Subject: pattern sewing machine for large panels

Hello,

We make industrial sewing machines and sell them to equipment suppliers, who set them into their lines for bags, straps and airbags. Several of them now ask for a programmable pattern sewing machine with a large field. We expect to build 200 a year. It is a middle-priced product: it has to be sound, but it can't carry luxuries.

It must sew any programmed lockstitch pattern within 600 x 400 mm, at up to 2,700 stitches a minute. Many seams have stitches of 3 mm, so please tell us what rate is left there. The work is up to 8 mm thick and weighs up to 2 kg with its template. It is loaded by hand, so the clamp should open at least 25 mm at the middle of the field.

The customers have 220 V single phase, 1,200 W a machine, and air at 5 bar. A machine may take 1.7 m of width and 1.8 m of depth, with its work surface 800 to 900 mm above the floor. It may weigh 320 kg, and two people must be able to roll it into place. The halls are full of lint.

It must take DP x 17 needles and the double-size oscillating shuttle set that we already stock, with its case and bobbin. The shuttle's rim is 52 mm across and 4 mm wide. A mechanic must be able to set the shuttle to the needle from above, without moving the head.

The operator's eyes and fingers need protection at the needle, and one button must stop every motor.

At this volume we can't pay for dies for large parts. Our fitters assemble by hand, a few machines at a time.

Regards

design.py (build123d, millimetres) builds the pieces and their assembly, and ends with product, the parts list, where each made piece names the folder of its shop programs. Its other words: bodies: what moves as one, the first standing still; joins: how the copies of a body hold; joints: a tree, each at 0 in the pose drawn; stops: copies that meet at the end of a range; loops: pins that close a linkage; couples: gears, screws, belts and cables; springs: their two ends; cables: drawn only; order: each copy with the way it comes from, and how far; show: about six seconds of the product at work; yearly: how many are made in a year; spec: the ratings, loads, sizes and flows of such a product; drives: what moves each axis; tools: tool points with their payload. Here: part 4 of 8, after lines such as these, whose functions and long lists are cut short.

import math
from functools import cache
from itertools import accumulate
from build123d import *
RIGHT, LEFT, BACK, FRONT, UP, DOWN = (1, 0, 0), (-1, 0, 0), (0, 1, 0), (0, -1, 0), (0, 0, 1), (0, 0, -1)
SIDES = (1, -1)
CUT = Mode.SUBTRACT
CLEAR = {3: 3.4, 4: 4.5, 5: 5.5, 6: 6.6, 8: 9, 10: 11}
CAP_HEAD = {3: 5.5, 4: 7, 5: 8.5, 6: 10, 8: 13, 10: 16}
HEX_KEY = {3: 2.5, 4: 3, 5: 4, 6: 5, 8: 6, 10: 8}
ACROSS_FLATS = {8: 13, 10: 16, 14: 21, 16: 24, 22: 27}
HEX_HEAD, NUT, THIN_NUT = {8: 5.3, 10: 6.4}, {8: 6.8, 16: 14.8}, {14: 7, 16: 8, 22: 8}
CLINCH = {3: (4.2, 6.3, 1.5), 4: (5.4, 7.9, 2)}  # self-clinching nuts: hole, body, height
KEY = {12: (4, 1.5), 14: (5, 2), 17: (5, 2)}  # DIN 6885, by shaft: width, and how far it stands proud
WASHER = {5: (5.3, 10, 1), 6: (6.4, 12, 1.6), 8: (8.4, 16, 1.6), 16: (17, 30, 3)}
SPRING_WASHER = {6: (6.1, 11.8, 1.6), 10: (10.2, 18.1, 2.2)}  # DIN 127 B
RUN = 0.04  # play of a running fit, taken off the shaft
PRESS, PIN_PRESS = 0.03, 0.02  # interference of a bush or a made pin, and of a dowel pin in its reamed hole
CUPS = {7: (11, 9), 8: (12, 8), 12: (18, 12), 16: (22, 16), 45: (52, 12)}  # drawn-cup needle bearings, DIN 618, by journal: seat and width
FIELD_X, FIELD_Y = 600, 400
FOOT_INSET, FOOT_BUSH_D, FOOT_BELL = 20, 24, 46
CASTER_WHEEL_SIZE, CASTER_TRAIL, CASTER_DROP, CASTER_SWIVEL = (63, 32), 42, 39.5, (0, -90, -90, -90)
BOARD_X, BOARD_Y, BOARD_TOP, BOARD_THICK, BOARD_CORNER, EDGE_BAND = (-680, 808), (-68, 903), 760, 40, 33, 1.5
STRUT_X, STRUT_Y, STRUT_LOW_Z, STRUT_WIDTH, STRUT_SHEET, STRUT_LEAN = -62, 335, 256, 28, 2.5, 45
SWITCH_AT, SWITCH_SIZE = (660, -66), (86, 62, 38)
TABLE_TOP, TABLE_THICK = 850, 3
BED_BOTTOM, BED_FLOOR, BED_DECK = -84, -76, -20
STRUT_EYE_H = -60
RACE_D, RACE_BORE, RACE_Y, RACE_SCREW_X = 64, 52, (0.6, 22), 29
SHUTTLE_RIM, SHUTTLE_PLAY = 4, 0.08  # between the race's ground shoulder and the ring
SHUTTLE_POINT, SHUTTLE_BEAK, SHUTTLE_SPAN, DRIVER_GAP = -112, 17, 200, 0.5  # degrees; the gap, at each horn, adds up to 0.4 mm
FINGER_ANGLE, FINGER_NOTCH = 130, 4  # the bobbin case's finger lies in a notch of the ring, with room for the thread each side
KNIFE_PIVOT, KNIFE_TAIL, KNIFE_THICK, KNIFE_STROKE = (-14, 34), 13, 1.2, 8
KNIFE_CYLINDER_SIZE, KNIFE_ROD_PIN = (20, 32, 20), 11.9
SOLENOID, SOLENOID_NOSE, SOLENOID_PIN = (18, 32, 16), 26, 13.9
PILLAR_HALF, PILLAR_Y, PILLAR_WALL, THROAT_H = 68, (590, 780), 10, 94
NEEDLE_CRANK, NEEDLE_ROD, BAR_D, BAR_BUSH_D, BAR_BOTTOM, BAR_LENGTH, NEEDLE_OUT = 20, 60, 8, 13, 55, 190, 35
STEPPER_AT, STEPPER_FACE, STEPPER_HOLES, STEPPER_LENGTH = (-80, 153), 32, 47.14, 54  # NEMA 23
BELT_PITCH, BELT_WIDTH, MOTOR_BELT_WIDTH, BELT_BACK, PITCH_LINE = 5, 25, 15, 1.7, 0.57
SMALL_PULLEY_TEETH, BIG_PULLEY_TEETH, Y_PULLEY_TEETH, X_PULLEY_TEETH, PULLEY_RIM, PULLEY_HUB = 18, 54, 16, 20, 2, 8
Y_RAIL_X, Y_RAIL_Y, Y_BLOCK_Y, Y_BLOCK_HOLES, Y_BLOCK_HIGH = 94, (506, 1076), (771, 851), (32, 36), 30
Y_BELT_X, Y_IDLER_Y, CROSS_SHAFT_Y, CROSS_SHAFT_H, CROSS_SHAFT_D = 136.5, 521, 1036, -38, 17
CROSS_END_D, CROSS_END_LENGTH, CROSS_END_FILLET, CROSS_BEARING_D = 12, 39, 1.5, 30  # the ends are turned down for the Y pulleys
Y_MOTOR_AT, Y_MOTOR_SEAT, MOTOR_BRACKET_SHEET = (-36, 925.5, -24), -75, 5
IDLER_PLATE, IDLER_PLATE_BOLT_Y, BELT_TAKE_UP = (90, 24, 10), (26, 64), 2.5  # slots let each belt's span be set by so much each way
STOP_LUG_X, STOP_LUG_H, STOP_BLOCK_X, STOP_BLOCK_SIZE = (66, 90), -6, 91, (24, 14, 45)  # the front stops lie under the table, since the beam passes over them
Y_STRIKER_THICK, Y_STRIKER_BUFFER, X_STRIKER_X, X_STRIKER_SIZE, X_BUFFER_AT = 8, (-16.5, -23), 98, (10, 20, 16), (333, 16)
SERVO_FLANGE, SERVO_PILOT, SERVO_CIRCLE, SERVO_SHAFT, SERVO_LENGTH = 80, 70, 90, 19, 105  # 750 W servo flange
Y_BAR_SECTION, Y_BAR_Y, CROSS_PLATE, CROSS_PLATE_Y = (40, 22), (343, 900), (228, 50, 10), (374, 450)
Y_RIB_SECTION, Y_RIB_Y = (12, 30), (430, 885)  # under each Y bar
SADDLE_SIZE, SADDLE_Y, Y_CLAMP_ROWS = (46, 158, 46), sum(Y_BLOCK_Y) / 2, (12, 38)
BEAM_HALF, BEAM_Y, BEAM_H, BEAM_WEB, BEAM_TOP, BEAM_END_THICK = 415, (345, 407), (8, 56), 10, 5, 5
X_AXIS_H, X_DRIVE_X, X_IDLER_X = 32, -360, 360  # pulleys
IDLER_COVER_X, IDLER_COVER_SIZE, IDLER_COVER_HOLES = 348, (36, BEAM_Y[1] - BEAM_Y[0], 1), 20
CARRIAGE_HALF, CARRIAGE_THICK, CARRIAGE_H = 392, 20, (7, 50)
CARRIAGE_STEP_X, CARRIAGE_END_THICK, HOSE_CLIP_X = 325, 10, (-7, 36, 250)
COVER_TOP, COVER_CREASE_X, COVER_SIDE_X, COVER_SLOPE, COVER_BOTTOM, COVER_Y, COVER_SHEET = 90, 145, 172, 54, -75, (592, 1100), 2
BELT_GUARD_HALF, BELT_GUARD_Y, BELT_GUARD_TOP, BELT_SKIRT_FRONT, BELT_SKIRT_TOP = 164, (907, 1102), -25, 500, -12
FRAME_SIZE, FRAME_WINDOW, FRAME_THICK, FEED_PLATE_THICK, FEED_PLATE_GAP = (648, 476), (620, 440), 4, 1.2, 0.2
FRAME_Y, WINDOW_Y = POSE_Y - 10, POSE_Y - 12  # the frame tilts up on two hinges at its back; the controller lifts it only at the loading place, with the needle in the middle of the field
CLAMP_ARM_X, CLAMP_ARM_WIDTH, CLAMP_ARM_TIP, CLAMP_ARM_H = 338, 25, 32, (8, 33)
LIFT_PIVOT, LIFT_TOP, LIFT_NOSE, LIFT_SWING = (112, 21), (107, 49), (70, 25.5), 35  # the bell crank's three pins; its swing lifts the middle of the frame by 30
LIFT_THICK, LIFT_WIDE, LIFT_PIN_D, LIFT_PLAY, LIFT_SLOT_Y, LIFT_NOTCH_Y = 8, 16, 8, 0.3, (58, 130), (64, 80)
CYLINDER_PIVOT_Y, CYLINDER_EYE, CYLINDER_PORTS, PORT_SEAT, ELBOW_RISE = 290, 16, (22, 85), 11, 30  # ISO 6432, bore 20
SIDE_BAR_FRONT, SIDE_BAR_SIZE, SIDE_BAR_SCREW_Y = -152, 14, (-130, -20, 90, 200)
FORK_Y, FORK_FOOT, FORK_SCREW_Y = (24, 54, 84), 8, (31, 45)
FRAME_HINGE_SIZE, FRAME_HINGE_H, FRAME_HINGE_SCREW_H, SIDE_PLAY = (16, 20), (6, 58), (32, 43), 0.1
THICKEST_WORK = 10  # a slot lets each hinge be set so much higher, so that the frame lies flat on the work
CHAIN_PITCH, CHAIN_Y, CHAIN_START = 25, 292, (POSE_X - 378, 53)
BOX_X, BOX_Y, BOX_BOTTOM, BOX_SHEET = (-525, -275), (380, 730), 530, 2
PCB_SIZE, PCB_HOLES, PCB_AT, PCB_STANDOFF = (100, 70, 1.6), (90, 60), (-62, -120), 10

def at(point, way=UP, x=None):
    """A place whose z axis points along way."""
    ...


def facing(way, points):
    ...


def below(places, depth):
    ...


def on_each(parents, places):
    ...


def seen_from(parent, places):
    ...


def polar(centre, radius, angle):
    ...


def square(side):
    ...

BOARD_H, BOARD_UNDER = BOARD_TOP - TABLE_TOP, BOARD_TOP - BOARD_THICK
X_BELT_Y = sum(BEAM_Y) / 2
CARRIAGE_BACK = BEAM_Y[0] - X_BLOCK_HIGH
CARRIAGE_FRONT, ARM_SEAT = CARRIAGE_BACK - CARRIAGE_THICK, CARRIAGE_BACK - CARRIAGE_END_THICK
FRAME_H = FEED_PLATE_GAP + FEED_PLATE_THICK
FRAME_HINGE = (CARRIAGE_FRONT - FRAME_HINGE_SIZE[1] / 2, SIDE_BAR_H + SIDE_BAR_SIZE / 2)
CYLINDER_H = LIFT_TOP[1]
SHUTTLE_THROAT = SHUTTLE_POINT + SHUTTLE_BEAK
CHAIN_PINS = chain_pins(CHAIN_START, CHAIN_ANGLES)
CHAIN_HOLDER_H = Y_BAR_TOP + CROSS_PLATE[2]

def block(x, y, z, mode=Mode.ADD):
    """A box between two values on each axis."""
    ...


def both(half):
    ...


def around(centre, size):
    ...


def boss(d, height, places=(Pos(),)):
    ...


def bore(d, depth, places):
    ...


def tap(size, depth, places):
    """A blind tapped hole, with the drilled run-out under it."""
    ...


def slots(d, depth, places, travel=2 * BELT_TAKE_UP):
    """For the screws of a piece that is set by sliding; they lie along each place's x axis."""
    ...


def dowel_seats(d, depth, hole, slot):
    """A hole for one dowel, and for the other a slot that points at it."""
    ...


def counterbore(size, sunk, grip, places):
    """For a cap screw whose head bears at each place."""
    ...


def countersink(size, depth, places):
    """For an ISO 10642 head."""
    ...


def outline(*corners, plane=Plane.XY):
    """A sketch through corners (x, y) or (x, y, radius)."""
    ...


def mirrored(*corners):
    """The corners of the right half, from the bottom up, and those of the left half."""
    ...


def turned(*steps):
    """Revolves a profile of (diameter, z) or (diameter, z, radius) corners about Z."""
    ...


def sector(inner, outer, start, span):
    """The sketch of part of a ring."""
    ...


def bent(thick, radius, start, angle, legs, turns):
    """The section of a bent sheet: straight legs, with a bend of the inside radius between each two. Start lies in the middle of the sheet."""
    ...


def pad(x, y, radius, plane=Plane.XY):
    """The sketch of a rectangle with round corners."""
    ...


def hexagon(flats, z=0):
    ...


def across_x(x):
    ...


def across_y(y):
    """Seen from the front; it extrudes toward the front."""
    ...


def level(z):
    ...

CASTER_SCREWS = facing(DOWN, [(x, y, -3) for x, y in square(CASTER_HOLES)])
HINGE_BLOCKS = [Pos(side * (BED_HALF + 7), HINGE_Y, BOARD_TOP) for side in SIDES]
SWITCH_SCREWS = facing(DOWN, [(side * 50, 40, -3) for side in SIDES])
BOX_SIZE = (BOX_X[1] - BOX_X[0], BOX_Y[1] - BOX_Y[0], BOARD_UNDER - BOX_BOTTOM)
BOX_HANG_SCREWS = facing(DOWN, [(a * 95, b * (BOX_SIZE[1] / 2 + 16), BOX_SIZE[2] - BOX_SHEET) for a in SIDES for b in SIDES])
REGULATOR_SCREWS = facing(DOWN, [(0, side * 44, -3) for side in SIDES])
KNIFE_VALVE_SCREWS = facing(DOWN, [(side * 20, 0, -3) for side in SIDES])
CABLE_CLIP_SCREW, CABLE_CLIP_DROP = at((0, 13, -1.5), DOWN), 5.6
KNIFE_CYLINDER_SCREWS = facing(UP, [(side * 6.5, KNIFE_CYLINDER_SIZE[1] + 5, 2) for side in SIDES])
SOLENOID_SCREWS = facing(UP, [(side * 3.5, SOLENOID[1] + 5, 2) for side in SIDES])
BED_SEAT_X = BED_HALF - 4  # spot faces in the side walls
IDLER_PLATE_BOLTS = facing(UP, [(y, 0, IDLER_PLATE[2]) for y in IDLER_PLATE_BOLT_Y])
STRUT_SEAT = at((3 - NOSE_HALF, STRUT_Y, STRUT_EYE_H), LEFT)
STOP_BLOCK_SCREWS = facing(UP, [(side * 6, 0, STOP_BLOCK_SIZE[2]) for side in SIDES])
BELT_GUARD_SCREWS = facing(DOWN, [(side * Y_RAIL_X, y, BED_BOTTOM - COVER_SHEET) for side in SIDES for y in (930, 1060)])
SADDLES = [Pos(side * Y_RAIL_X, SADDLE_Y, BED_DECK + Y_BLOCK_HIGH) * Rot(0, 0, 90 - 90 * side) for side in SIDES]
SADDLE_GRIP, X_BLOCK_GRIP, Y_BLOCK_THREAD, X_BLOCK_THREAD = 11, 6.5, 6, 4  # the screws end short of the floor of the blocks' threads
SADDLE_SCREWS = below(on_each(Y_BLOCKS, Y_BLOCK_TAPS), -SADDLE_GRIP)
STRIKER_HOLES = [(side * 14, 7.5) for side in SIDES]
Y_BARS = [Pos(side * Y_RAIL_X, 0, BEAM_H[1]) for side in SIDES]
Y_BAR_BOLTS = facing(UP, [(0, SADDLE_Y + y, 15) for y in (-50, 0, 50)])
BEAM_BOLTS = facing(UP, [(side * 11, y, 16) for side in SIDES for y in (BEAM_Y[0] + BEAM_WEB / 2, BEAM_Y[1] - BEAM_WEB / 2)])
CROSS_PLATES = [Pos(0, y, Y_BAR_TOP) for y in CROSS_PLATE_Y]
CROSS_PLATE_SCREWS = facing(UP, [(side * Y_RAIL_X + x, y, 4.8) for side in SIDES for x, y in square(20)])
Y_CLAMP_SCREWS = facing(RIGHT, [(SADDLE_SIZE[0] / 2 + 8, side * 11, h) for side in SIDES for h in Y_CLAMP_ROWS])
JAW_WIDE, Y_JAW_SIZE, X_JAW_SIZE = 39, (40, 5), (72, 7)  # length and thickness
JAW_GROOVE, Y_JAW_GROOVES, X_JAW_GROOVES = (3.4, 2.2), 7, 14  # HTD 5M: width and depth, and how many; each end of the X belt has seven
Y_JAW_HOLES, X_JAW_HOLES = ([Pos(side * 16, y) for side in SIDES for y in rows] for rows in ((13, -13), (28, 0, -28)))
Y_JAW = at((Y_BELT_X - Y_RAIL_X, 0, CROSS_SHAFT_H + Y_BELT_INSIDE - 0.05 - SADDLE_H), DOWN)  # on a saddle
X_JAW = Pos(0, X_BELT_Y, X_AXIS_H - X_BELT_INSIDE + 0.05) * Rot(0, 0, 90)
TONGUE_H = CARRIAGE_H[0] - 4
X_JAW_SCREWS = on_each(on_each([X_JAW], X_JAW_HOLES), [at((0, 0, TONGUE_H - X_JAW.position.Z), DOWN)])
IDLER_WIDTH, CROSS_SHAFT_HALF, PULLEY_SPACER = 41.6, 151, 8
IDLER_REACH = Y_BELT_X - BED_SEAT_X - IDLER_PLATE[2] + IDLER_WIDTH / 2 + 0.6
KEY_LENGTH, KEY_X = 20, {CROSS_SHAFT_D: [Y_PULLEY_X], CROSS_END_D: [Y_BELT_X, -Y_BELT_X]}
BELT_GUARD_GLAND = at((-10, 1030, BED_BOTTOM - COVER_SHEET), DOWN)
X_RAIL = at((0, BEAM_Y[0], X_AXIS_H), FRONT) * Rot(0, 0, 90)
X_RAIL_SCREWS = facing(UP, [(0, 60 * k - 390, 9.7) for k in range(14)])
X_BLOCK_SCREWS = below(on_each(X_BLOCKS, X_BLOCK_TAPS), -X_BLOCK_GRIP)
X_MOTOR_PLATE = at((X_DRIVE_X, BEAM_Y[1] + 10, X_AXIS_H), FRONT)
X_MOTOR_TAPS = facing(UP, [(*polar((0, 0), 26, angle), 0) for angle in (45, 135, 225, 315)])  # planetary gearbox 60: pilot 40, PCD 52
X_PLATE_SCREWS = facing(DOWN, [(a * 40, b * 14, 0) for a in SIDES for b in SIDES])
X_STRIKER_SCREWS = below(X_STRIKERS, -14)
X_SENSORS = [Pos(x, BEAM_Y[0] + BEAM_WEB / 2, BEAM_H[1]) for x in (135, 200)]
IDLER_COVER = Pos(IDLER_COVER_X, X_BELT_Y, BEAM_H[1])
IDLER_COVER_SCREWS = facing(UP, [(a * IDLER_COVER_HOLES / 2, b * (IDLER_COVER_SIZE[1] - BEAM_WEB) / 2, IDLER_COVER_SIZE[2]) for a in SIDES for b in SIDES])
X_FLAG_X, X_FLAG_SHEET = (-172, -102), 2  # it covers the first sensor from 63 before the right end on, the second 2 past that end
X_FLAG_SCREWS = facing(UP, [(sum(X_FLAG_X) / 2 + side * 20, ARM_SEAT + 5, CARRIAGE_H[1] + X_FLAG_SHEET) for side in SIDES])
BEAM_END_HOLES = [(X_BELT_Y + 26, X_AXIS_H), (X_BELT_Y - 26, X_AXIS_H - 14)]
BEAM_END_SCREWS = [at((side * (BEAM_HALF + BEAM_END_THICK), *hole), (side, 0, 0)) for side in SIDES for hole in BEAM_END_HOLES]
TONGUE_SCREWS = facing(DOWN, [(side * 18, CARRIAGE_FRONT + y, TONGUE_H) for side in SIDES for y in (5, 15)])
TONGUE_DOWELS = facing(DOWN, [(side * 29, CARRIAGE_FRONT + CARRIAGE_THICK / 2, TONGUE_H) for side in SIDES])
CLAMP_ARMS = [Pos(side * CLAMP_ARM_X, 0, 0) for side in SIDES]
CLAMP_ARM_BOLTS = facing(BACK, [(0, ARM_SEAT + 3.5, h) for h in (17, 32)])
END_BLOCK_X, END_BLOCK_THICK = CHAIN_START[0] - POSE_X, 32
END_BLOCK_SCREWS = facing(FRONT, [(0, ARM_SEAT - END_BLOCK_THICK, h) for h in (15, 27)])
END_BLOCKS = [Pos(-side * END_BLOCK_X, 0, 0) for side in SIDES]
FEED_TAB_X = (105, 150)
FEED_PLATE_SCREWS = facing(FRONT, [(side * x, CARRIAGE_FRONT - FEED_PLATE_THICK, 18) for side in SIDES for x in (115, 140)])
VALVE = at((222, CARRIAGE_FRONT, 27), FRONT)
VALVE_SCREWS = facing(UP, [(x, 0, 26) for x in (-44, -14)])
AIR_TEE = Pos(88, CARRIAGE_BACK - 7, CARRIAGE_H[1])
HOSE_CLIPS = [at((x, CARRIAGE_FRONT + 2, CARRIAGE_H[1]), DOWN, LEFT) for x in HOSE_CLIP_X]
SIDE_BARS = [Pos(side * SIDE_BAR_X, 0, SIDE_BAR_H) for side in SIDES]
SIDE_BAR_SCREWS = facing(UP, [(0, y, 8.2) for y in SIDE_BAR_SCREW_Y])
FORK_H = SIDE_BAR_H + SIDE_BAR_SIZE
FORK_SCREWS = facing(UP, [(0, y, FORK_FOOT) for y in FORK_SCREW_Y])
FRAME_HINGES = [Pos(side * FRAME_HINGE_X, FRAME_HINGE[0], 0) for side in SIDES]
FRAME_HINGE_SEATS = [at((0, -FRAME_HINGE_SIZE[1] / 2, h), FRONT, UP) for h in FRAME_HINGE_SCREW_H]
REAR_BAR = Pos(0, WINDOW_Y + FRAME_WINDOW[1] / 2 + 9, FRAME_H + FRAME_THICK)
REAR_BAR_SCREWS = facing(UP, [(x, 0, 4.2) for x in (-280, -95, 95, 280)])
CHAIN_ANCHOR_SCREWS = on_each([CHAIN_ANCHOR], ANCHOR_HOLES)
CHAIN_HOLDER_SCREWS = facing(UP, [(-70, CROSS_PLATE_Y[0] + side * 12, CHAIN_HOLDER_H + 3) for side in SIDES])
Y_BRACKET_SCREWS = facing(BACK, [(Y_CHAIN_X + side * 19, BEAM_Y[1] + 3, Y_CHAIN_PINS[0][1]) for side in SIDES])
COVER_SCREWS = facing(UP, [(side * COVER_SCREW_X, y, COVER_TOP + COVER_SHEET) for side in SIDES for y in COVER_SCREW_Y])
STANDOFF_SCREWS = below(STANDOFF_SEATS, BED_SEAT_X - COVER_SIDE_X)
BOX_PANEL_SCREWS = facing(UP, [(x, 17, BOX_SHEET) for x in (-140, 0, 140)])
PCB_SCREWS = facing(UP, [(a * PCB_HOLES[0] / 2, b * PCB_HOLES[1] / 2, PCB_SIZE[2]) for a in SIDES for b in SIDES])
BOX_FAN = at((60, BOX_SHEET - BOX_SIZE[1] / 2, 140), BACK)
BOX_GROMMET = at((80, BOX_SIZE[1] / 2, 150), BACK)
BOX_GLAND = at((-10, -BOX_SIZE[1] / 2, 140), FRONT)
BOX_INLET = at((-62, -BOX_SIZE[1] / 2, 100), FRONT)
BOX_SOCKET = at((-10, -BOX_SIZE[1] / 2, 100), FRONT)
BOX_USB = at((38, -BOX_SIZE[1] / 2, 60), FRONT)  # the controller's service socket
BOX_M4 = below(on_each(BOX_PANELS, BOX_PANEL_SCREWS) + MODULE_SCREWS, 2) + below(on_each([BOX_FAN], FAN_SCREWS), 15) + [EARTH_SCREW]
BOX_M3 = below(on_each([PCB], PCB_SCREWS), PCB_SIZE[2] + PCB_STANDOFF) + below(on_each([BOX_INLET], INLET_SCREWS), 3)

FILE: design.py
def make_idler_plate():
    length, wide, thick = IDLER_PLATE
    with BuildPart() as plate:  # it slides to tension a Y belt
        block((-wide / 2, length - wide / 2), both(wide / 2), (0, thick))
        bore(8, thick, [Pos(0, 0, thick)])
        slots(CLEAR[6], thick, IDLER_PLATE_BOLTS)
    return plate.part


def make_idler_stud():
    shoulder = IDLER_REACH - IDLER_WIDTH - 0.7
    with BuildPart() as stud:
        turned((CLEAR[8] - 0.5, 0), (18, 0), (18, shoulder), (12 - RUN, shoulder), (12 - RUN, IDLER_REACH - 0.3), (11.4, IDLER_REACH), (CLEAR[8] - 0.5, IDLER_REACH))
    return stud.part


def make_idler_pin():
    with BuildPart() as pin:
        boss(12, 60)
        chamfer(pin.edges().filter_by(GeomType.CIRCLE), 0.5)
    return pin.part


def make_saddle():
    wide, length, high = SADDLE_SIZE
    floor = high - Y_RIB_SECTION[1] - 0.5
    with BuildPart() as saddle:  # both ends are alike
        block(both(wide / 2), both(length / 2), (0, high))
        block(both(Y_RIB_SECTION[0] / 2 + 0.2), both(length / 2), (floor, high), CUT)
        counterbore(5, high - SADDLE_GRIP, SADDLE_GRIP, seen_from(SADDLES[0], SADDLE_SCREWS[:8]))
        tap(6, 11, [Pos(0, bolt.position.Y - SADDLE_Y, floor) for bolt in Y_BAR_BOLTS])
        tap(5, 10, below(Y_CLAMP_SCREWS, 8))
        for end in (Rot(0, 0, angle) for angle in (0, 180)):
            tap(5, 10, [end * at((x, length / 2, h), BACK) for x, h in STRIKER_HOLES])
            tap(4, 10, [end * at((0, length / 2, STRIKER_HOLES[0][1]), BACK)])
    return saddle.part


def make_y_striker():
    (x, h), half = Y_STRIKER_BUFFER, SADDLE_SIZE[0] / 2 - 1
    with BuildPart() as striker:  # its leg carries the buffer down beside the rail
        extrude(outline((-half, h - 6, 2), (2 * x + half, h - 6, 2), (2 * x + half, 0, 3), (half, 0, 2), (half, 15, 2), (-half, 15, 2)), Y_STRIKER_THICK)
        bore(CLEAR[5], Y_STRIKER_THICK, [Pos(*hole, Y_STRIKER_THICK) for hole in STRIKER_HOLES])
        bore(4, Y_STRIKER_THICK, [Pos(x, h, Y_STRIKER_THICK)])
    return striker.part


def make_stop_block():
    wide, thick, high = STOP_BLOCK_SIZE
    with BuildPart() as stop:
        block(both(wide / 2), both(thick / 2), (0, high))
        bore(CLEAR[5], high, STOP_BLOCK_SCREWS)
    return stop.part


def make_y_bar():
    wide, high = Y_BAR_SECTION
    with BuildPart() as bar:
        block(both(wide / 2), Y_BAR_Y, (0, high))
        block(both(Y_RIB_SECTION[0] / 2), Y_RIB_Y, (-Y_RIB_SECTION[1], 0))
        counterbore(6, high - 15, 15 + Y_RIB_SECTION[1], Y_BAR_BOLTS)
        counterbore(5, high - 16, 16, BEAM_BOLTS)
        tap(5, 10, below(seen_from(Y_BARS[0], on_each(CROSS_PLATES, CROSS_PLATE_SCREWS[:4])), 4.8))
    return bar.part


def make_cross_plate():
    length, wide, thick = CROSS_PLATE
    with BuildPart() as plate:
        block(both(length / 2), both(wide / 2), (0, thick))
        counterbore(5, thick - 4.8, 4.8, CROSS_PLATE_SCREWS)
        bore(4, thick, below(seen_from(CROSS_PLATES[0], CHAIN_HOLDER_SCREWS), 3))
    return plate.part


def make_y_clamp():
    face, top, (x, _, low) = SADDLE_SIZE[0] / 2, SADDLE_SIZE[2], Y_JAW.position
    with BuildPart() as clamp:
        section = outline((face, low), (x + JAW_WIDE / 2, low), (x + JAW_WIDE / 2, low + 14), (face + 8, low + 14, 6.5), (face + 8, top), (face, top), plane=across_y(Y_JAW_SIZE[0] / 2))
        extrude(section, Y_JAW_SIZE[0], dir=FRONT)
        block(around(x, BELT_WIDTH + 0.4), both(Y_JAW_SIZE[0] / 2), (low, low + BELT_BACK + 0.1), CUT)
        bore(CLEAR[5], 8, Y_CLAMP_SCREWS)
        tap(3, 8, on_each([Y_JAW], Y_JAW_HOLES))
    return clamp.part


def belt_jaw(length, thick, grooves, hole, holes):
    """Its grooves take the belt's teeth."""
    with BuildPart() as jaw:
        extrude(pad(both(JAW_WIDE / 2), both(length / 2), 2), thick)
        for k in range(grooves):
            extrude(pad(both(BELT_WIDTH / 2 + 0.5), around(BELT_PITCH * (k - (grooves - 1) / 2), JAW_GROOVE[0]), 1.6), JAW_GROOVE[1], mode=CUT)
        bore(hole, thick, below(holes, -thick))
    return jaw.part


def make_y_jaw():
    return belt_jaw(*Y_JAW_SIZE, Y_JAW_GROOVES, CLEAR[3], Y_JAW_HOLES)


def make_x_jaw():
    return belt_jaw(*X_JAW_SIZE, X_JAW_GROOVES, 3, X_JAW_HOLES)


def beam_section():
    (front, back), (low, high) = BEAM_Y, BEAM_H
    return [(front, low), (front + BEAM_WEB, low), (front + BEAM_WEB, high - BEAM_TOP), (back - BEAM_WEB, high - BEAM_TOP), (back - BEAM_WEB, low), (back, low), (back, high), (front, high)]


def make_beam():
    with BuildPart() as beam:
        extrude(outline(*beam_section(), plane=across_x(-BEAM_HALF)), 2 * BEAM_HALF, dir=RIGHT)
        bore(4, BEAM_WEB, below(on_each([X_RAIL], X_RAIL_SCREWS), 9.7) + below(Y_BRACKET_SCREWS, 3))
        tap(5, 11, below(on_each(Y_BARS, BEAM_BOLTS), 16))
        tap(4, 9, X_SENSORS + below(on_each([IDLER_COVER], IDLER_COVER_SCREWS), IDLER_COVER_SIZE[2]))
        bore(30, BEAM_TOP, [IDLER_COVER])  # the belt is led round the idler through this hole
        tap(4, 9, below(BEAM_END_SCREWS, BEAM_END_THICK))
        bore(12 - PRESS, BEAM_Y[1] - BEAM_Y[0], [at((X_IDLER_X, BEAM_Y[0], X_AXIS_H), FRONT)])
        bore(30, BEAM_WEB, [at((X_DRIVE_X, BEAM_Y[1], X_AXIS_H), BACK)])
        bore(5, BEAM_WEB, below(on_each([X_MOTOR_PLATE], X_PLATE_SCREWS), 10))
    return beam.part


def make_idler_cover():
    wide, long, thick = IDLER_COVER_SIZE
    with BuildPart() as cover:
        extrude(pad(both(wide / 2), both(long / 2), 3), thick)
        bore(CLEAR[4], thick, IDLER_COVER_SCREWS)
    return cover.part


def make_beam_end():
    (front, back), (low, high), (y, h) = BEAM_Y, BEAM_H, X_BUFFER_AT
    with BuildPart() as plate:  # its ear carries the buffer
        extrude(outline((y - 8, low, 3), (back, low, 2), (back, high, 2), (front, high, 2), (front, h + 14, 3), (y - 8, h + 7, 3)), BEAM_END_THICK)
        bore(CLEAR[4], BEAM_END_THICK, [Pos(*hole, BEAM_END_THICK) for hole in BEAM_END_HOLES])
        bore(4, BEAM_END_THICK, [Pos(y, h, BEAM_END_THICK)])
    return plate.part

def make_x_motor_plate():
    with BuildPart() as plate:  # it slides to tension the X belt
        extrude(pad(both(52), both(28), 4), 10)
        bore(40.05, 10, [Pos(0, 0, 10)])
        countersink(5, 10, below(X_MOTOR_TAPS, -10))
        slots(CLEAR[5], 10, X_PLATE_SCREWS)
    return plate.part


def make_carriage():
    with BuildPart() as carriage:
        block(both(CARRIAGE_HALF), (ARM_SEAT, CARRIAGE_BACK), CARRIAGE_H)
        block(both(CARRIAGE_STEP_X), (CARRIAGE_FRONT, ARM_SEAT), CARRIAGE_H)
        counterbore(4, CARRIAGE_THICK - X_BLOCK_GRIP, X_BLOCK_GRIP, X_BLOCK_SCREWS)
        counterbore(5, CARRIAGE_THICK - 14, 14, X_STRIKER_SCREWS)
        counterbore(6, CARRIAGE_END_THICK - 3.5, 3.5, on_each(CLAMP_ARMS, CLAMP_ARM_BOLTS))
        bore(4, CARRIAGE_END_THICK, below(on_each(END_BLOCKS, END_BLOCK_SCREWS), END_BLOCK_THICK))
        tap(4, 10.5, below(TONGUE_SCREWS, 4) + below(FEED_PLATE_SCREWS, FEED_PLATE_THICK) + below(on_each([VALVE], VALVE_SCREWS), 26))
        bore(5 - PIN_PRESS, 9, below(TONGUE_DOWELS, 4))
        tap(5, 11, below(on_each(FRAME_HINGES, FRAME_HINGE_SEATS), FRAME_HINGE_SIZE[1]))
        tap(4, 8, [Pos(22, 0, 0) * AIR_TEE, *below(X_FLAG_SCREWS, X_FLAG_SHEET), *below(on_each(HOSE_CLIPS, [CABLE_CLIP_SCREW]), 1.5)])
    return carriage.part


def make_x_striker():
    wide, deep, high = X_STRIKER_SIZE
    with BuildPart() as striker:  # it passes under the rail
        block(both(wide / 2), both(high / 2), (-deep, 0))
        tap(5, 13, [Pos()])
    return striker.part


def make_sensor_flag():
    thick = X_FLAG_SHEET
    with BuildPart() as flag:  # it passes 2 in front of the X sensors
        extrude(across_x(X_FLAG_X[0]) * bent(thick, thick, (ARM_SEAT, CARRIAGE_H[1] + thick / 2), 0, [15, 12], [90]), X_FLAG_X[1] - X_FLAG_X[0], dir=RIGHT)
        bore(CLEAR[4], thick, X_FLAG_SCREWS)
    return flag.part


def make_tongue():
    top, half, across = X_JAW.position.Z, JAW_WIDE / 2, both(X_JAW_SIZE[0] / 2)
    with BuildPart() as tongue:  # a dowel carries the belt's pull
        block(across, (CARRIAGE_FRONT - 2, X_BELT_Y + half + 3), (TONGUE_H, CARRIAGE_H[0]))
        block(across, around(X_BELT_Y, 2 * half), (CARRIAGE_H[0], top))
        block(across, around(X_BELT_Y, BELT_WIDTH + 0.4), (top - BELT_BACK - 0.1, top), CUT)
        countersink(4, 4, TONGUE_SCREWS)
        dowel_seats(5, 4, *TONGUE_DOWELS)
        countersink(3, top - TONGUE_H, X_JAW_SCREWS)
    return tongue.part


def make_end_block():
    with BuildPart() as part:
        block(both(12.5), (ARM_SEAT - END_BLOCK_THICK, ARM_SEAT), (9, 60))
        bore(CLEAR[4], END_BLOCK_THICK, END_BLOCK_SCREWS)
    return part.part


def make_right_clamp_arm():
    (low, high), half, slot = CLAMP_ARM_H, CLAMP_ARM_WIDTH / 2, both((LIFT_THICK + LIFT_PLAY) / 2)
    root = CYLINDER_PIVOT_Y - 10
    with BuildPart() as arm:
        profile = outline((CLAMP_ARM_TIP, low), (ARM_SEAT, low), (ARM_SEAT, CYLINDER_H + 10), (root, CYLINDER_H + 10, 5), (root, high, 6.5), (CLAMP_ARM_TIP, high, 2), plane=across_x(-half))
        extrude(profile, 2 * half, dir=RIGHT)
        extrude(pad(slot, LIFT_SLOT_Y, 3.2, level(low)), high - low, mode=CUT)
        block((-half, 0), LIFT_NOTCH_Y, (LIFT_NOSE[1] - LIFT_PIN_D / 2 - 1, high), CUT)  # the lift pin reaches through it to the fork
        extrude(pad(both(CYLINDER_EYE / 2 + 0.1), (root - 15, CYLINDER_PIVOT_Y + 12), 4, level(CYLINDER_H - 11)), 22, mode=CUT)
        bore(LIFT_PIN_D + RUN, 2 * half, [at((half, *LIFT_PIVOT), RIGHT)])
        bore(LIFT_PIN_D - PIN_PRESS, 2 * half, [at((half, CYLINDER_PIVOT_Y, CYLINDER_H), RIGHT)])
        tap(6, 15, below(CLAMP_ARM_BOLTS, 3.5))
    return arm.part


def make_left_clamp_arm():
    with BuildPart() as arm:
        add(mirror(make_right_clamp_arm(), Plane.YZ, mode=Mode.PRIVATE))
    return arm.part


def make_lift_crank():
    ends = [(y - LIFT_PIVOT[0], h - LIFT_PIVOT[1]) for y, h in (LIFT_TOP, LIFT_NOSE)]
    with BuildPart() as crank:
        with BuildSketch() as plan:
            for y, h in ends:
                SlotCenterPoint((y / 2, h / 2), (y, h), LIFT_WIDE)
            fillet(plan.vertices().sort_by_distance((-LIFT_WIDE / 2, LIFT_WIDE / 2, 0))[0], 5)
        extrude(amount=LIFT_THICK)
        bore(LIFT_PIN_D - PIN_PRESS, LIFT_THICK, [Pos(*pin, LIFT_THICK) for pin in ((0, 0), *ends)])
    return crank.part


def make_lift_fork():
    (front, step, back), top = FORK_Y, CLAMP_ARM_H[1] - FORK_H
    with BuildPart() as fork:  # the lift pin presses on its lower jaw, and slides back as it lifts
        with BuildSketch(across_x(-SIDE_BAR_SIZE / 2)):
            add(outline((front, 0), (back, 0), (back, top, 1), (step, top, 2), (step, FORK_FOOT, 3.2), (front, FORK_FOOT, 1)))
            with Locations((back, LIFT_NOSE[1] - FORK_H)):
                SlotCenterToCenter(2 * (back - LIFT_NOSE[0] + 2), LIFT_PIN_D + 0.1, mode=CUT)
        extrude(amount=SIDE_BAR_SIZE)
        countersink(4, FORK_FOOT, FORK_SCREWS)
    return fork.part


def make_frame_hinge():
    wide, deep = FRAME_HINGE_SIZE
    low, high = FRAME_HINGE_SCREW_H[0] - THICKEST_WORK, FRAME_HINGE_SCREW_H[1]
    with BuildPart() as hinge:
        block(both(wide / 2), both(deep / 2), FRAME_HINGE_H)
        slots(CLEAR[5], deep, [at((0, -deep / 2, (low + high) / 2), FRONT, UP)], high - low)
        bore(6 - PIN_PRESS, wide, [at((wide / 2, 0, FRAME_HINGE[1]), RIGHT)])
    return hinge.part


def frame_plan(z):
    with BuildSketch() as plan:
        add(pad(both(FRAME_SIZE[0] / 2), around(FRAME_Y, FRAME_SIZE[1]), 8))
        add(pad(both(FRAME_WINDOW[0] / 2), around(WINDOW_Y, FRAME_WINDOW[1]), 4), mode=CUT)
    return level(z) * plan.sketch


def make_frame():
    with BuildPart() as frame:
        extrude(frame_plan(FRAME_H), FRAME_THICK)
        bore(4, FRAME_THICK, below(on_each(SIDE_BARS, SIDE_BAR_SCREWS), 8.2) + below(on_each([REAR_BAR], REAR_BAR_SCREWS), 4.2))
    return frame.part


def make_feed_plate():
    thick, start = FEED_PLATE_THICK, FRAME_Y + FRAME_SIZE[1] / 2 - 2
    with BuildPart() as plate:
        extrude(frame_plan(FEED_PLATE_GAP), thick)
        tab = bent(thick, thick, (start, FEED_PLATE_GAP + thick / 2), 0, [CARRIAGE_FRONT - 2 * thick - start, 23], [90])
        for x in (FEED_TAB_X[0], -FEED_TAB_X[1]):
            extrude(across_x(x) * tab, FEED_TAB_X[1] - FEED_TAB_X[0], dir=RIGHT)
        bore(CLEAR[4], thick, FEED_PLATE_SCREWS)
    return plate.part


def make_side_bar():
    size, half, hinge = SIDE_BAR_SIZE, SIDE_BAR_SIZE / 2, FRAME_HINGE[0]
    with BuildPart() as bar:
        extrude(outline((SIDE_BAR_FRONT, 0), (hinge + half, 0, 6), (hinge + half, size, 6), (SIDE_BAR_FRONT, size), plane=across_x(-half)), size, dir=RIGHT)
        counterbore(4, size - 8.2, 8.2, SIDE_BAR_SCREWS)
        bore(6 + RUN, size, [at((half, hinge, half), RIGHT)])
        tap(4, 9.5, [Pos(0, y, size) for y in FORK_SCREW_Y])
    return bar.part


def make_rear_bar():
    with BuildPart() as bar:
        block(both(FIELD_X / 2), both(8), (0, 8))
        counterbore(4, 3.8, 4.2, REAR_BAR_SCREWS)
    return bar.part


def make_chain_holder():
    left, plate = CHAIN_PINS[-1][0] + 12, CROSS_PLATE_Y[0]
    with BuildPart() as holder:
        extrude(outline((left, CHAIN_Y - 16, 3), (-60, CHAIN_Y - 16, 3), (-60, plate + 22, 3), (-CROSS_PLATE[0] / 2, plate + 22, 3), (-CROSS_PLATE[0] / 2, CHAIN_Y + 16, 5), (left, CHAIN_Y + 16, 3), plane=level(CHAIN_HOLDER_H)), 3)
        bore(CLEAR[4], 3, CHAIN_HOLDER_SCREWS)
        bore(CLINCH[4][0], 3, below(CHAIN_ANCHOR_SCREWS, 3))
    return holder.part


def make_standoff():
    with BuildPart() as standoff:
        boss(12, COVER_SIDE_X - COVER_SHEET - BED_SEAT_X)
        bore(6, COVER_SIDE_X, [at((0, 0, 0), DOWN)])
    return standoff.part


def make_right_cover():
    thick, start, slope = COVER_SHEET, Y_RAIL_X + Y_BAR_SECTION[0] / 2 + 3, math.radians(COVER_SLOPE)
    first, second = (1.5 * thick * math.tan(angle / 2) for angle in (slope, math.pi / 2 - slope))
    slant = (COVER_SIDE_X - thick / 2 - COVER_CREASE_X) / math.cos(slope)
    drop = COVER_TOP - thick / 2 - slant * math.sin(slope) - COVER_BOTTOM
    with BuildPart() as cover:
        section = bent(thick, thick, (start, COVER_TOP - thick / 2), 0, [COVER_CREASE_X - start - first, slant - first - second, drop - second], [-COVER_SLOPE, COVER_SLOPE - 90])
        extrude(across_y(COVER_Y[0]) * section, COVER_Y[1] - COVER_Y[0], dir=BACK)
        notch = outline((15, -5), (60, -5), (60, 5), (15, 5), plane=across_y(0))
        extrude(Pos(COVER_CREASE_X, COVER_Y[0], COVER_TOP - thick / 2) * Rot(0, COVER_SLOPE, 0) * notch, 150, dir=BACK, mode=CUT)
        side = across_x(COVER_SIDE_X - thick)
        extrude(pad((BELT_SKIRT_FRONT, COVER_Y[0] + 10), (COVER_BOTTOM, BELT_SKIRT_TOP), 4, side), thick, dir=RIGHT)  # guards the Y belt
        hood = bent(thick, thick, (COVER_SIDE_X - thick / 2, BELT_SKIRT_TOP - 5), 90, [5, COVER_SIDE_X - start - 3 * thick], [90])
        extrude(across_y(BELT_SKIRT_FRONT + 4) * hood, 58, dir=BACK)  # over the idler's nip
        extrude(outline((COVER_Y[0], BELT_SKIRT_TOP), (COVER_Y[0] + 115, BELT_SKIRT_TOP, 4), (COVER_Y[0] + 115, 22), (COVER_Y[0] + 150, 40), (COVER_Y[0] + 150, 48), (COVER_Y[0], 48), plane=side), thick, dir=RIGHT, mode=CUT)
        extrude(pad((COVER_Y[1] - 22, COVER_Y[1] + 10), (COVER_BOTTOM - 10, -34), 4, side), thick, dir=RIGHT, mode=CUT)
        bore(CLINCH[4][0], thick, below(COVER_SCREWS, thick))
        bore(CLEAR[5], thick, STANDOFF_SCREWS)
    return cover.part


def make_left_cover():
    with BuildPart() as cover:
        add(mirror(make_right_cover(), Plane.YZ, mode=Mode.PRIVATE))
    return cover.part


def make_cover_top():
    thick, half, (front, back) = COVER_SHEET, COVER_CREASE_X - 8, COVER_Y
    with BuildPart() as cover:
        extrude(outline((half, front, 3), (half, back), (-half, back), (-half, front, 3), (-PILLAR_HALF - 2, front, 3), (-PILLAR_HALF - 2, PILLAR_Y[1] + 2, 3), (PILLAR_HALF + 2, PILLAR_Y[1] + 2, 3), (PILLAR_HALF + 2, front, 3), plane=level(COVER_TOP)), thick, dir=UP)
        extrude(across_x(-half) * bent(thick, thick, (back - 1, COVER_TOP + thick / 2), 0, [1, 10], [-90]), 2 * half, dir=RIGHT)
        extrude(outline(*mirrored((COVER_SIDE_X, -34, 3), (COVER_SIDE_X, 48), (half + 10, COVER_TOP - 8), (half, COVER_TOP - 8)), plane=across_y(back + thick)), thick, dir=BACK)
        bore(CLEAR[4], thick, COVER_SCREWS)
    return cover.part


def make_belt_guard():
    thick, (front, back) = COVER_SHEET, BELT_GUARD_Y
    with BuildPart() as guard:  # shuts the belts in from below, behind the board
        section = bent(thick, thick, (front, BED_BOTTOM - thick / 2), 0, [back - front - 2 * thick, BELT_GUARD_TOP - BED_BOTTOM - thick], [90])
        extrude(across_x(-BELT_GUARD_HALF) * section, 2 * BELT_GUARD_HALF, dir=RIGHT)
        for hinge in HINGE_BLOCKS:
            extrude(pad(around(hinge.position.X, 16), (front - 5, front + 28), 3, level(BED_BOTTOM)), -thick, mode=CUT)
        bore(CLEAR[4], thick, BELT_GUARD_SCREWS)
        bore(16.2, thick, [BELT_GUARD_GLAND])
    return guard.part


def make_box_tray():
    (wide, deep, high), thick = BOX_SIZE, BOX_SHEET
    with BuildPart() as tray:
        legs = [26, high - 4 * thick, deep - 4 * thick, high - 4 * thick, 26]
        section = bent(thick, thick, (-deep / 2 - thick - 26, high - thick / 2), 0, legs, [-90, 90, 90, -90])
        extrude(across_x(2 * thick - wide / 2) * section, wide - 4 * thick, dir=RIGHT)
        extrude(across_y(4 * thick - deep / 2) * bent(thick, thick, (thick / 2 - wide / 2, 26), -90, [26 - 2 * thick, wide - 4 * thick, 26 - 2 * thick], [90, 90]), deep - 8 * thick, dir=BACK)
        bore(CLEAR[5], thick, BOX_HANG_SCREWS)
        bore(CLINCH[4][0], thick, BOX_M4)
        bore(CLINCH[3][0], thick, BOX_M3)
        bore(44, thick, [BOX_GROMMET])
        bore(16.2, thick, [BOX_GLAND, BOX_SOCKET])
        extrude(BOX_INLET * pad(both(14), both(10), 2), -thick, mode=CUT)  # IEC 60320 C14
        extrude(BOX_USB * pad(both(9), both(7), 2), -thick, mode=CUT)
        bore(6, thick, [BOX_FAN * Pos(polar((0, 0), radius, 360 * k / count)) for radius, count in ((11, 7), (21, 14)) for k in range(count)])
    return tray.part


def make_box_panel():
    with BuildPart() as panel:
        with BuildSketch():
            add(pad(both(BOX_SIZE[1] / 2), (0, BOX_SIZE[2] - 1), 3))
            with Locations((0, 125)), GridLocations(18, 0, 14, 1):
                SlotOverall(60, 4, rotation=90, mode=CUT)
        extrude(amount=BOX_SHEET)
        bore(CLEAR[4], BOX_SHEET, BOX_PANEL_SCREWS)
    return panel.part


def make_output_board():
    with BuildPart() as board:  # drives the valves, the wiper's solenoid and the contactor
        block(both(PCB_SIZE[0] / 2), both(PCB_SIZE[1] / 2), (0, PCB_SIZE[2]))
        bore(3.2, PCB_SIZE[2], PCB_SCREWS)
    return board.part


# ---------------------------------------------------------------- bought parts

BEARINGS = {"6004": (20, 42, 12), "6204": (20, 47, 14), "6903": (CROSS_SHAFT_D, CROSS_BEARING_D, 7), "6904": (20, 37, 9)}
Y_GUIDEWAY, X_GUIDEWAY = (20, 17.5, 44, 77), (15, 15, 34, 60)  # width and height of the rail, width and length of the block
CASTER_WHEEL = at((CASTER_TRAIL, 0, -CASTER_DROP), BACK)
STRUT_LENGTH = TABLE_TOP + STRUT_EYE_H - STRUT_LOW_Z
SWITCH_KEYS = facing(FRONT, [(x, 0, -SWITCH_SIZE[2] / 2) for x in (-17, 17)])
STEPPER_TAPS = facing(UP, [(x, y, 0) for x, y in square(STEPPER_HOLES)])
PULLEYS = {  # teeth, bore, width of the belt
    "Small pulley": (SMALL_PULLEY_TEETH, SERVO_SHAFT, MOTOR_BELT_WIDTH),
    "Big pulley": (BIG_PULLEY_TEETH, CROSS_SHAFT_D, MOTOR_BELT_WIDTH),
    "Y pulley": (Y_PULLEY_TEETH, CROSS_END_D, BELT_WIDTH),
    "X pulley": (X_PULLEY_TEETH, 14, BELT_WIDTH),
}
PULLEY_SCREWS = {  # one beside a key, or two where the wheel is too thin for a keyway
    name: [Rot(0, 0, angle) * at((0, hole / 2 + 5, -width / 2 - PULLEY_RIM - PULLEY_HUB / 2), BACK) for angle in ((0,) if hole in KEY else (0, 90))] for name, (_, hole, width) in PULLEYS.items()
}
MOTOR_BELT_ENDS = Y_MOTOR_AT[1:], (CROSS_SHAFT_Y, CROSS_SHAFT_H)
SENSOR_SCREW, AIR_TEE_SCREW, CABLE_HOLDER_SCREW = Pos(0, 0, 10), Pos(22, 0, 9), Pos(0, 0, 3)
CLEVIS, KNIFE_NIPPLE, ELBOW_OUTLET = 16, 8, at((0, 0, 9), RIGHT)
G_EIGHTH = (9.73, 0.907)  # pipe thread G1/8: diameter and pitch
SOCKET = (16, 8)  # of a motor: it takes the keyed plug of its cable
MAIN_SOCKET, Y_SOCKET, X_SOCKET = at((0, -SERVO_FLANGE / 2, -50), FRONT), at((SERVO_FLANGE / 2, 0, -62), RIGHT), at((30, 0, -128), RIGHT)


@cache
def standard(name):
    """A screw, nut, washer or pin to its standard's sizes."""
    kind, sizes = name.split()
    d, length = (*map(float, sizes.lstrip("M").split("x")), 0)[:2]
    shank = ((0, -length), (0.8 * d, -length), (d, 0.1 * d - length))
    with BuildPart() as part:
        if kind == "ISO4762":
            turned(*shank, (d, 0), (CAP_HEAD[d], 0), (CAP_HEAD[d], 0.9 * d), (CAP_HEAD[d] - 0.2 * d, d), (0, d))
            extrude(hexagon(HEX_KEY[d], d), -0.55 * d, mode=CUT)
        elif kind == "ISO7380":
            turned(*shank, (d, 0), (1.9 * d, 0), (1.9 * d, 0.08 * d), (1.6 * d, 0.3 * d), (0.8 * d, 0.55 * d), (0, 0.55 * d))
            extrude(hexagon(0.6 * d, 0.55 * d), -0.35 * d, mode=CUT)
        elif kind == "ISO10642":
            turned(*shank, (d, -0.62 * d), (2.24 * d, 0), (0, 0))
            extrude(hexagon(0.6 * d), -0.4 * d, mode=CUT)
        elif kind == "ISO4017":
            turned(*shank, (d, 0), (0, 0))
            extrude(hexagon(ACROSS_FLATS[d]), HEX_HEAD[d])
        elif kind == "ISO4026":
            turned(*shank, (d, 0), (0, 0))
            extrude(hexagon(d / 2), -0.39 * d, mode=CUT)
        elif kind == "WOOD":
            turned((0, -length), (d, 1.2 * d - length), (d, -d / 2), (2 * d, 0), (0, 0))
        elif kind == "TAPPING":
            turned((0, -length), (1, -length), (d, 0.8 * d - length), (d, 0), (1.9 * d, 0), (1.9 * d, 0.48 * d), (1.27 * d, 0.83 * d), (0, 0.83 * d))
        elif kind == "ISO2338":
            turned((0, 0), (0.8 * d, 0), (d, 0.1 * d), (d, length - 0.1 * d), (0.8 * d, length), (0, length))
        elif kind == "ISO7089":
            inside, outside, thick = WASHER[d]
            turned((inside, 0), (outside, 0), (outside, thick), (inside, thick))
        elif kind == "DIN137":
            turned((WASHER[d][0], 0), (WASHER[d][1], 0), (WASHER[d][1], 0.5), (WASHER[d][0], 0.5))
        elif kind == "CLINCH":
            hole, body, high = CLINCH[d]
            turned((d, -0.9), (hole, -0.9), (hole, 0), (body, 0), (body, high), (d, high))
        else:
            high = NUT[d] if kind == "ISO4032" else THIN_NUT[d]
            extrude(hexagon(ACROSS_FLATS[d]), high)
            bore(d, high, [Pos(0, 0, high)])
    return part.part


def make_spring_washer(size):
    inside, outside, thick = SPRING_WASHER[size]
    with BuildPart() as washer:  # drawn pressed flat
        extrude(sector(inside / 2, outside / 2, 3, 354), thick)
    return washer.part


def make_key(shaft):
    wide = KEY[shaft][0]
    with BuildPart() as key:
        with BuildSketch():
            SlotOverall(KEY_LENGTH, wide)
        extrude(amount=wide)
    return key.part


def bearing_ring(number, outer):
    inside, outside, wide = BEARINGS[number]
    split = inside + 0.32 * (outside - inside)
    small, large = (split + 0.6, outside) if outer else (inside, split)
    with BuildPart() as ring:
        turned((small, 0), (large, 0), (large, wide), (small, wide))
        chamfer(ring.edges().filter_by(GeomType.CIRCLE).group_by(SortBy.RADIUS)[-1 if outer else 0], 0.3)
    return ring.part


def make_needle_bearing(journal):
    outside, wide = CUPS[journal]
    with BuildPart() as cup:
        turned((journal + RUN, 0), (outside - 1, 0), (outside, 0.5), (outside, wide - 0.5), (outside - 1, wide), (journal + RUN, wide))
    return cup.part


def make_foot_base():
    with BuildPart() as base:
        turned((0, 0), (85, 0, 2), (85, 10, 3), (58, 21, 2), (52, 21.5), (52, 31, 3), (34, 38, 2), (34, FOOT_BELL, 2), (16, FOOT_BELL), (16, 14), (0, 14))
    return base.part


def make_foot_stud():
    with BuildPart() as stud:
        turned((0, 14), (16, 14), (16, 116), (13, 118), (0, 118))
        extrude(hexagon(24, FOOT_BELL), 9)
    return stud.part


def make_caster_fork(brake=False):
    (d, wide), x, z, half = CASTER_WHEEL_SIZE, CASTER_TRAIL, -CASTER_DROP, CASTER_WHEEL_SIZE[1] / 2 + 4
    with BuildPart() as fork:
        extrude(pad(both(36), both(36), 7), -3)
        bore(CLEAR[6], 3, CASTER_SCREWS)
        turned((0, -13), (56, -13, 3), (56, -6, 2), (48, -6), (48, -3), (0, -3))  # the swivel head
        hood = [(x + 14, -4, 4), (26, -4)] if brake else []
        extrude(outline((-19, -8), (-19, -20, 6), (x - 4, z - 13, 10), (x + 15, z - 3, 10), *hood, (22, -8), plane=across_y(half)), 2 * half, dir=FRONT)
        if brake:
            extrude(across_y(15) * bent(3, 12, (x + 6, -5.5), 0, [10, 14, 7], [-35, 35]), 30, dir=FRONT)  # the pedal
        bore(d + 4, wide + 2, below([CASTER_WHEEL], -wide / 2 - 1))
        boss(8, 2 * half, below([CASTER_WHEEL], half))
        for side in SIDES:
            extrude(CASTER_WHEEL * hexagon(ACROSS_FLATS[8], side * half), side * 5)
    return fork.part


def make_caster_wheel():
    d, half = CASTER_WHEEL_SIZE[0], CASTER_WHEEL_SIZE[1] / 2
    with BuildPart() as wheel:
        side = (8.2, half), (20, half), (22, half - 3), (42, half - 3), (44, half), (d, half, 5)
        turned(*side, *[(corner[0], -corner[1], *corner[2:]) for corner in reversed(side)])
    return wheel.part


def make_edge_band():
    grown = lambda span: (span[0] - EDGE_BAND, span[1] + EDGE_BAND)
    with BuildPart() as band:
        extrude(pad(grown(BOARD_X), grown(BOARD_Y), BOARD_CORNER + EDGE_BAND), -BOARD_THICK)
        extrude(pad(BOARD_X, BOARD_Y, BOARD_CORNER), -BOARD_THICK, mode=CUT)
    return band.part


def make_bed_pad():
    with BuildPart() as rubber:
        block(both(40), both(20), (0, BED_BOTTOM - BOARD_H))
    return rubber.part


def make_gas_spring():
    eyes = [at((STRUT_SHEET - STRUT_WIDTH / 2, 0, 0), RIGHT), at((STRUT_SEAT.position.X - STRUT_X - 18, 0, STRUT_LENGTH), RIGHT)]
    with BuildPart() as spring:
        turned((0, 6), (12, 6), (12, 18), (22, 22), (22, 480), (10, 482), (10, STRUT_LENGTH - 5), (0, STRUT_LENGTH - 5))
        boss(18, STRUT_WIDTH - 2 * STRUT_SHEET, eyes[:1])
        boss(15, 18, eyes[1:])
        bore(8.2, 30, below(eyes, -26))
    return spring.part


def make_switch():
    wide, deep, high = SWITCH_SIZE
    with BuildPart() as switch:
        extrude(pad(both(wide / 2), (-high, 0), 4, across_y(0)), deep, dir=BACK)
        block(both(wide / 2 + 14), around(40, 16), (-3, 0))
        bore(5, 3, SWITCH_SCREWS)
        for key in SWITCH_KEYS:
            extrude(key * pad(both(14), both(10), 2), -4, mode=CUT)
    return switch.part


def make_switch_key():
    with BuildPart() as key:
        extrude(pad(both(13.8), both(9.8), 2, level(-4)), 9)
    return key.part


def make_regulator():
    with BuildPart() as regulator:
        block(both(15), both(52), (-3, 0))
        turned((0, -150), (10, -150), (10, -140), (34, -132), (36, -80), (0, -80))
        block(both(20), both(20), (-80, -40))
        boss(28, 38, [Pos(0, 0, -41)])
        boss(40, 20, [at((-20, 0, -60), LEFT)])
        boss(14, 16, [at((0, side * 20, -60), (0, side, 0)) for side in SIDES])
        bore(5, 3, REGULATOR_SCREWS)
    return regulator.part


def make_knife_valve():
    with BuildPart() as valve:
        block(both(26), both(9), (-3, 0))
        block(both(13), both(9), (-45, -3))
        extrude(pad(both(13), both(11), 3, level(-45)), -30)
        boss(10, 8, [at((0, side * 9, -25), (0, side, 0)) for side in SIDES])
        bore(5, 3, KNIFE_VALVE_SCREWS)
    return valve.part


def make_cable_clip():
    ring = at((-6, 0, -CABLE_CLIP_DROP), RIGHT)
    with BuildPart() as clip:
        boss(2 * CABLE_CLIP_DROP - 0.2, 12, [ring])
        block(both(6), (0, 19), (-1.5, 0))
        bore(8.2, 12, below([ring], -12))
        bore(5, 1.5, [CABLE_CLIP_SCREW])
    return clip.part


def make_cable_holder():
    with BuildPart() as holder:
        block(both(8), (-20, 25), (0, 17))
        block(both(8), (-17, 22), (6, 15), CUT)
        bore(10, 14, [Pos(0, 0, 17)])
        bore(CLEAR[5], 3, [CABLE_HOLDER_SCREW])
    return holder.part


def make_shuttle():
    rim, wide = RACE_BORE / 2, SHUTTLE_RIM
    beak = ((23, rim, 0), (23.6, rim - 0.1, 1.5), (24.4, rim - 0.2, 2.8), (25.3, rim - 0.4, 3.8))  # from the throat to the point: inside, outside, back
    with BuildPart() as shuttle:
        extrude(sector(19, rim, SHUTTLE_THROAT, SHUTTLE_SPAN), wide)
        extrude(sector(0, 23, SHUTTLE_THROAT, SHUTTLE_SPAN), -2)
        loft([Rot(0, 0, SHUTTLE_THROAT - SHUTTLE_BEAK * k / 3) * outline((inner, back), (outer, back), (outer, wide), (inner, wide), plane=Plane.XZ) for k, (inner, outer, back) in enumerate(beak)], ruled=True)
        turned((0, -2), (20, -2), (20, 0), (5, 0), (5, 16.5), (0, 16.5))
    return shuttle.part


def make_bobbin_case():
    with BuildPart() as case:
        turned((5.05, 0.2), (6.5, 0.2), (6.5, 13), (24.8, 13), (24.8, 1.5), (26, 1.5), (26, 13), (23, 15), (5.05, 15))
        extrude(Rot(0, 0, FINGER_ANGLE) * pad((12.6, 26), both(FINGER_NOTCH / 2 - 0.3), 1, level(4.6)), 2)
    return case.part


def make_bobbin():
    with BuildPart() as bobbin:
        turned((6.6, 0.4), (24, 0.4), (24, 1.2), (8, 1.2), (8, 12), (24, 12), (24, 12.8), (6.6, 12.8))
    return bobbin.part


def make_needle():
    with BuildPart() as needle:
        turned((0, -NEEDLE_OUT), (1.1, 3 - NEEDLE_OUT), (1.1, -8), (2, -5), (2, 9), (0, 9))
        bore(0.45, 2, [at((0, 1, 4.5 - NEEDLE_OUT), BACK)])
    return needle.part


def make_bar_thread_guide():
    with BuildPart() as guide:  # the needle's screw holds it; it lays the thread in the needle's long groove
        turned((BAR_D + 0.02, 0), (BAR_D + 2.2, 0), (BAR_D + 2.2, 8), (BAR_D + 0.02, 8))
        block(both(1.4), (-4.9, -3.4), (-3, 0))
        bore(1.5, 2, [at((0, -5, -1.5), FRONT)])
        bore(3.05, 2, [at((BAR_D / 2 + 1.5, 0, 4.5), RIGHT)])
    return guide.part

def make_solenoid():
    wide, length, high = SOLENOID
    with BuildPart() as solenoid:
        block(both(wide / 2), (0, length), (0, high))
        block(both(wide / 2), (length, length + 10), (0, 2))
        bore(6.1, 24, [at((0, 0, high / 2), FRONT)])
        bore(CLEAR[3], 2, SOLENOID_SCREWS)
    return solenoid.part


def pull_rod(pin):
    with BuildPart() as rod:
        boss(6, SOLENOID_NOSE + 15, [at((0, 12, 0), FRONT)])
        boss(3, pin, [Pos(0, -SOLENOID_NOSE)])
    return rod.part


def make_plunger():
    return pull_rod(SOLENOID_PIN)


def make_knife_cylinder():
    wide, length, high = KNIFE_CYLINDER_SIZE
    with BuildPart() as cylinder:
        block(both(wide / 2), (0, length), (0, high))
        block(both(wide / 2), (length, length + 10), (0, 2))
        boss(5, KNIFE_NIPPLE, [at((0, length, high / 2), BACK)])
        bore(6.1, 12 + KNIFE_STROKE + 0.1, [at((0, 0, high / 2), FRONT)])
        bore(CLEAR[3], 2, KNIFE_CYLINDER_SCREWS)
    return cylinder.part


def make_knife_rod():
    return pull_rod(KNIFE_ROD_PIN)
